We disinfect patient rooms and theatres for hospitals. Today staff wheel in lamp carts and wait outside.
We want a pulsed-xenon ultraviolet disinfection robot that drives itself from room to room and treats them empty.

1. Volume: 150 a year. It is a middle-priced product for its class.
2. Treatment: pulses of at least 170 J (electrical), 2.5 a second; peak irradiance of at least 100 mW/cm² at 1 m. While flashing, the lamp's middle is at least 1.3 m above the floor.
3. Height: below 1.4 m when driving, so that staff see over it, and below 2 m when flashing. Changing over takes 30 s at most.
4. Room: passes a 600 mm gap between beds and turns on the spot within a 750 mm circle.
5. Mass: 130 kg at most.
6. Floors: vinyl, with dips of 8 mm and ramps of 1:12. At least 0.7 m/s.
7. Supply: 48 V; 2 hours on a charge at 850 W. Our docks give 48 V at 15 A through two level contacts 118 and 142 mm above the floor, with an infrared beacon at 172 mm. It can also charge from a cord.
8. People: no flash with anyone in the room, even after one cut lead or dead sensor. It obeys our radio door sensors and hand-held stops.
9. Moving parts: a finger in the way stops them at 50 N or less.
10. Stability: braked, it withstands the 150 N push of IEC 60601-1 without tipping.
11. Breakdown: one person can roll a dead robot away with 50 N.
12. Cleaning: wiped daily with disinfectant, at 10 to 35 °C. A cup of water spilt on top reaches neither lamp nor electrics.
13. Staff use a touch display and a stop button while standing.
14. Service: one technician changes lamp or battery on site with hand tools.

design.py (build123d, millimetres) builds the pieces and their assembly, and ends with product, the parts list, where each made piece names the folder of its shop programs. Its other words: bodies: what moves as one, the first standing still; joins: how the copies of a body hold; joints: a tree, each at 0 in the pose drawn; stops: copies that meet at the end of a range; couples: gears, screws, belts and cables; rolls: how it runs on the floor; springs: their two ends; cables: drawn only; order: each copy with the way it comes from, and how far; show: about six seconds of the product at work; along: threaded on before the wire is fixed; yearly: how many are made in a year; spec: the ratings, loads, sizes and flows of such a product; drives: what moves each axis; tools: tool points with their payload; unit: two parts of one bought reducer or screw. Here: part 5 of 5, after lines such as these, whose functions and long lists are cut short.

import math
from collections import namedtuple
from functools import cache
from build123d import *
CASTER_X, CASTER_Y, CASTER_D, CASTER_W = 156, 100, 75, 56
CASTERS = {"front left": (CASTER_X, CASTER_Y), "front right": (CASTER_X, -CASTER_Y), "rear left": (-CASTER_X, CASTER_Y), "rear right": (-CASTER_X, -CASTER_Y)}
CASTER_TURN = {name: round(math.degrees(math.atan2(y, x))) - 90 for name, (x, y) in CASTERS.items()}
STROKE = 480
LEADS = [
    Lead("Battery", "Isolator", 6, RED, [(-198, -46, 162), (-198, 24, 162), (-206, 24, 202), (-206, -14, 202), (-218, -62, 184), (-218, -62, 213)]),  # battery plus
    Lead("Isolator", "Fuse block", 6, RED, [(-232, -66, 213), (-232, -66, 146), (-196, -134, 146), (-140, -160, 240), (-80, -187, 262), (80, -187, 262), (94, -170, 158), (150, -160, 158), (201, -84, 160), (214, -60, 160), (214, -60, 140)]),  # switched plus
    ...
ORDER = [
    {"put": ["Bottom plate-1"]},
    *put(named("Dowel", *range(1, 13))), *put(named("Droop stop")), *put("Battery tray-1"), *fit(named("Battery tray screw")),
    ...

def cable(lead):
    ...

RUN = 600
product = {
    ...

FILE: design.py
    # Rails
    #   48 V, 60 A, 10 mm2: battery with BMS and fuse -> isolator -> fuse block
    #   48 V charging, 15 A: rear contacts or socket -> charge relay -> battery. Each inlet has its own diode, so that neither the pack nor the other inlet makes it live.
    #     The relay is closed without power and lies ahead of the isolator, so a flat or isolated pack charges under its BMS; the computer only opens it to end a charge
    #   48 V switched, 25 A fuse, 2.5 mm2: fuse block -> contactor -> wheel driver (20 A at peak, brakes 1 A) and capacitor charger (14 A); it never drives and flashes at once
    #   24 V, 10 A: 10 A fuse -> converter -> IO board (6.3 A fuse), which makes its own 5 V, 0.5 A; and on to the safety relay, which feeds radars and remote stop
    #   24 V safe, 2 A: safety relay -> lift bridge
    #   24 V lamp, 1 A: safety relay -> trigger, dump relay and the charger's enable
    #   24 V reserve, 1 A for 45 minutes: brake reserve, which the switched 48 V keeps full -> release button -> the wheel driver's forced-release input -> both brakes
    #   12 V, 10 A: 5 A fuse -> converter -> computer, which feeds the screen, the charge relay and the base's sensors through their leads
    #   2 kV, 200 J at 3 Hz: charger -> capacitor -> inductor -> lamp plug -> drag chain -> lamp socket; the dump relay empties it in 5 s when its coil drops
    #   15 kV trigger pulse: trigger coil -> a 20 kV silicone lead of its own -> trigger wire
    #   earth: the pulse box is screwed to the frame, and a lead of its own bonds it to the carriage and to the column cap
    # Motors, brakes and encoders
    #   hub motors, 15 A and 30 A peak in the phases: wheel driver, one hybrid lead each with phases, Hall sensors and encoder; CAN to the computer
    #     Peak torque is for a sill at a creep. It speeds up and stops with 8 N m a wheel at most, which pitches it with 77 N m; two castors would lift at 95
    #   hub brakes, 0.5 A each: the wheel driver's brake outputs, a lead each. Without power their springs stop it from 0.8 m/s in 0.2 m, and hold it on 9 degrees.
    #     While the release button is held the reserve opens them, with the stop button down, the isolator off or the pack flat, and it rolls away under about 25 N
    #   lift motor: bridge U3 of the IO board, leads "lift motor" and "lift encoder". The screw locks itself, so there is no brake. It is limited to 1.8 A (400 N) raising
    #     and 0.43 A lowering (0.2 A idles; 60 N, and 137 N with the mast's weight), and creeps at 8 mm/s for the last 80 mm
    #   box fan and lamp fan, 0.4 A each, and light ring, 0.5 A: low-side switches of the IO board, a lead each, the lamp fan's through the drag chain
    # Sensors
    #   lidar, two depth cameras, four sonars, docking receiver: the computer, a lead each; the speaker hangs on the screen
    #   the battery's gauge (CAN), and the charge relay's voltage senses with the socket's pilot contact: the computer, which won't drive while a cord is in
    #   eight drop sensors: three in series on each quick-stop input of the wheel driver, and the two outside the tyres in both loops. At any angle to an edge they warn
    #     45 mm ahead of each wheel's middle, which stops it from 0.3 m/s. It goes faster only forward, over floor that the pod's camera has seen.
    #     Their 12 V, 0.3 A, comes from the computer to the front left one, and runs on in the leads between them
    # Safety relay: each input is a closed loop, so that a cut lead or a dead sensor trips it, whatever the controllers do
    #   stop button: drops the contactor (wheels, brakes, charger), the safe 24 V (lift) and the lamp 24 V, and so dumps the capacitor
    #   four radars in series, and the remote stop: drop the lamp 24 V
    #   sensing edge round the dome's opening: blocks lowering at the bridge's input; the controller then raises the mast
    #   throat edge under the mast's opening: blocks raising at the bridge's input, and the mast stands within 2.5 of its 4 mm of overtravel; the controller then lowers it
    "cables": [cable(lead) for lead in LEADS],
    "order": ORDER,
    "show": [
        {"move": {"lift": -STROKE}, "seconds": 1.5},
        {"move": {f"{name} swivel": (360 - turn) % 360 - 180 for name, turn in CASTER_TURN.items()}, "seconds": 0.5},
        {"move": {"roll": RUN, **{f"{name} caster": round(math.degrees(2 * RUN / CASTER_D)) for name in CASTERS}}, "seconds": 1.5},
        {"move": {"lift": 0}, "seconds": 1.5},
        {"light": True, "move": {"lamp fan": 1440, "box fan": 1440}, "seconds": 1.5},
    ],
    "spec": {"size": [None, 508, None], "grams": 115000, "volts": 48, "watts": 850, "run_hours": 2},
}
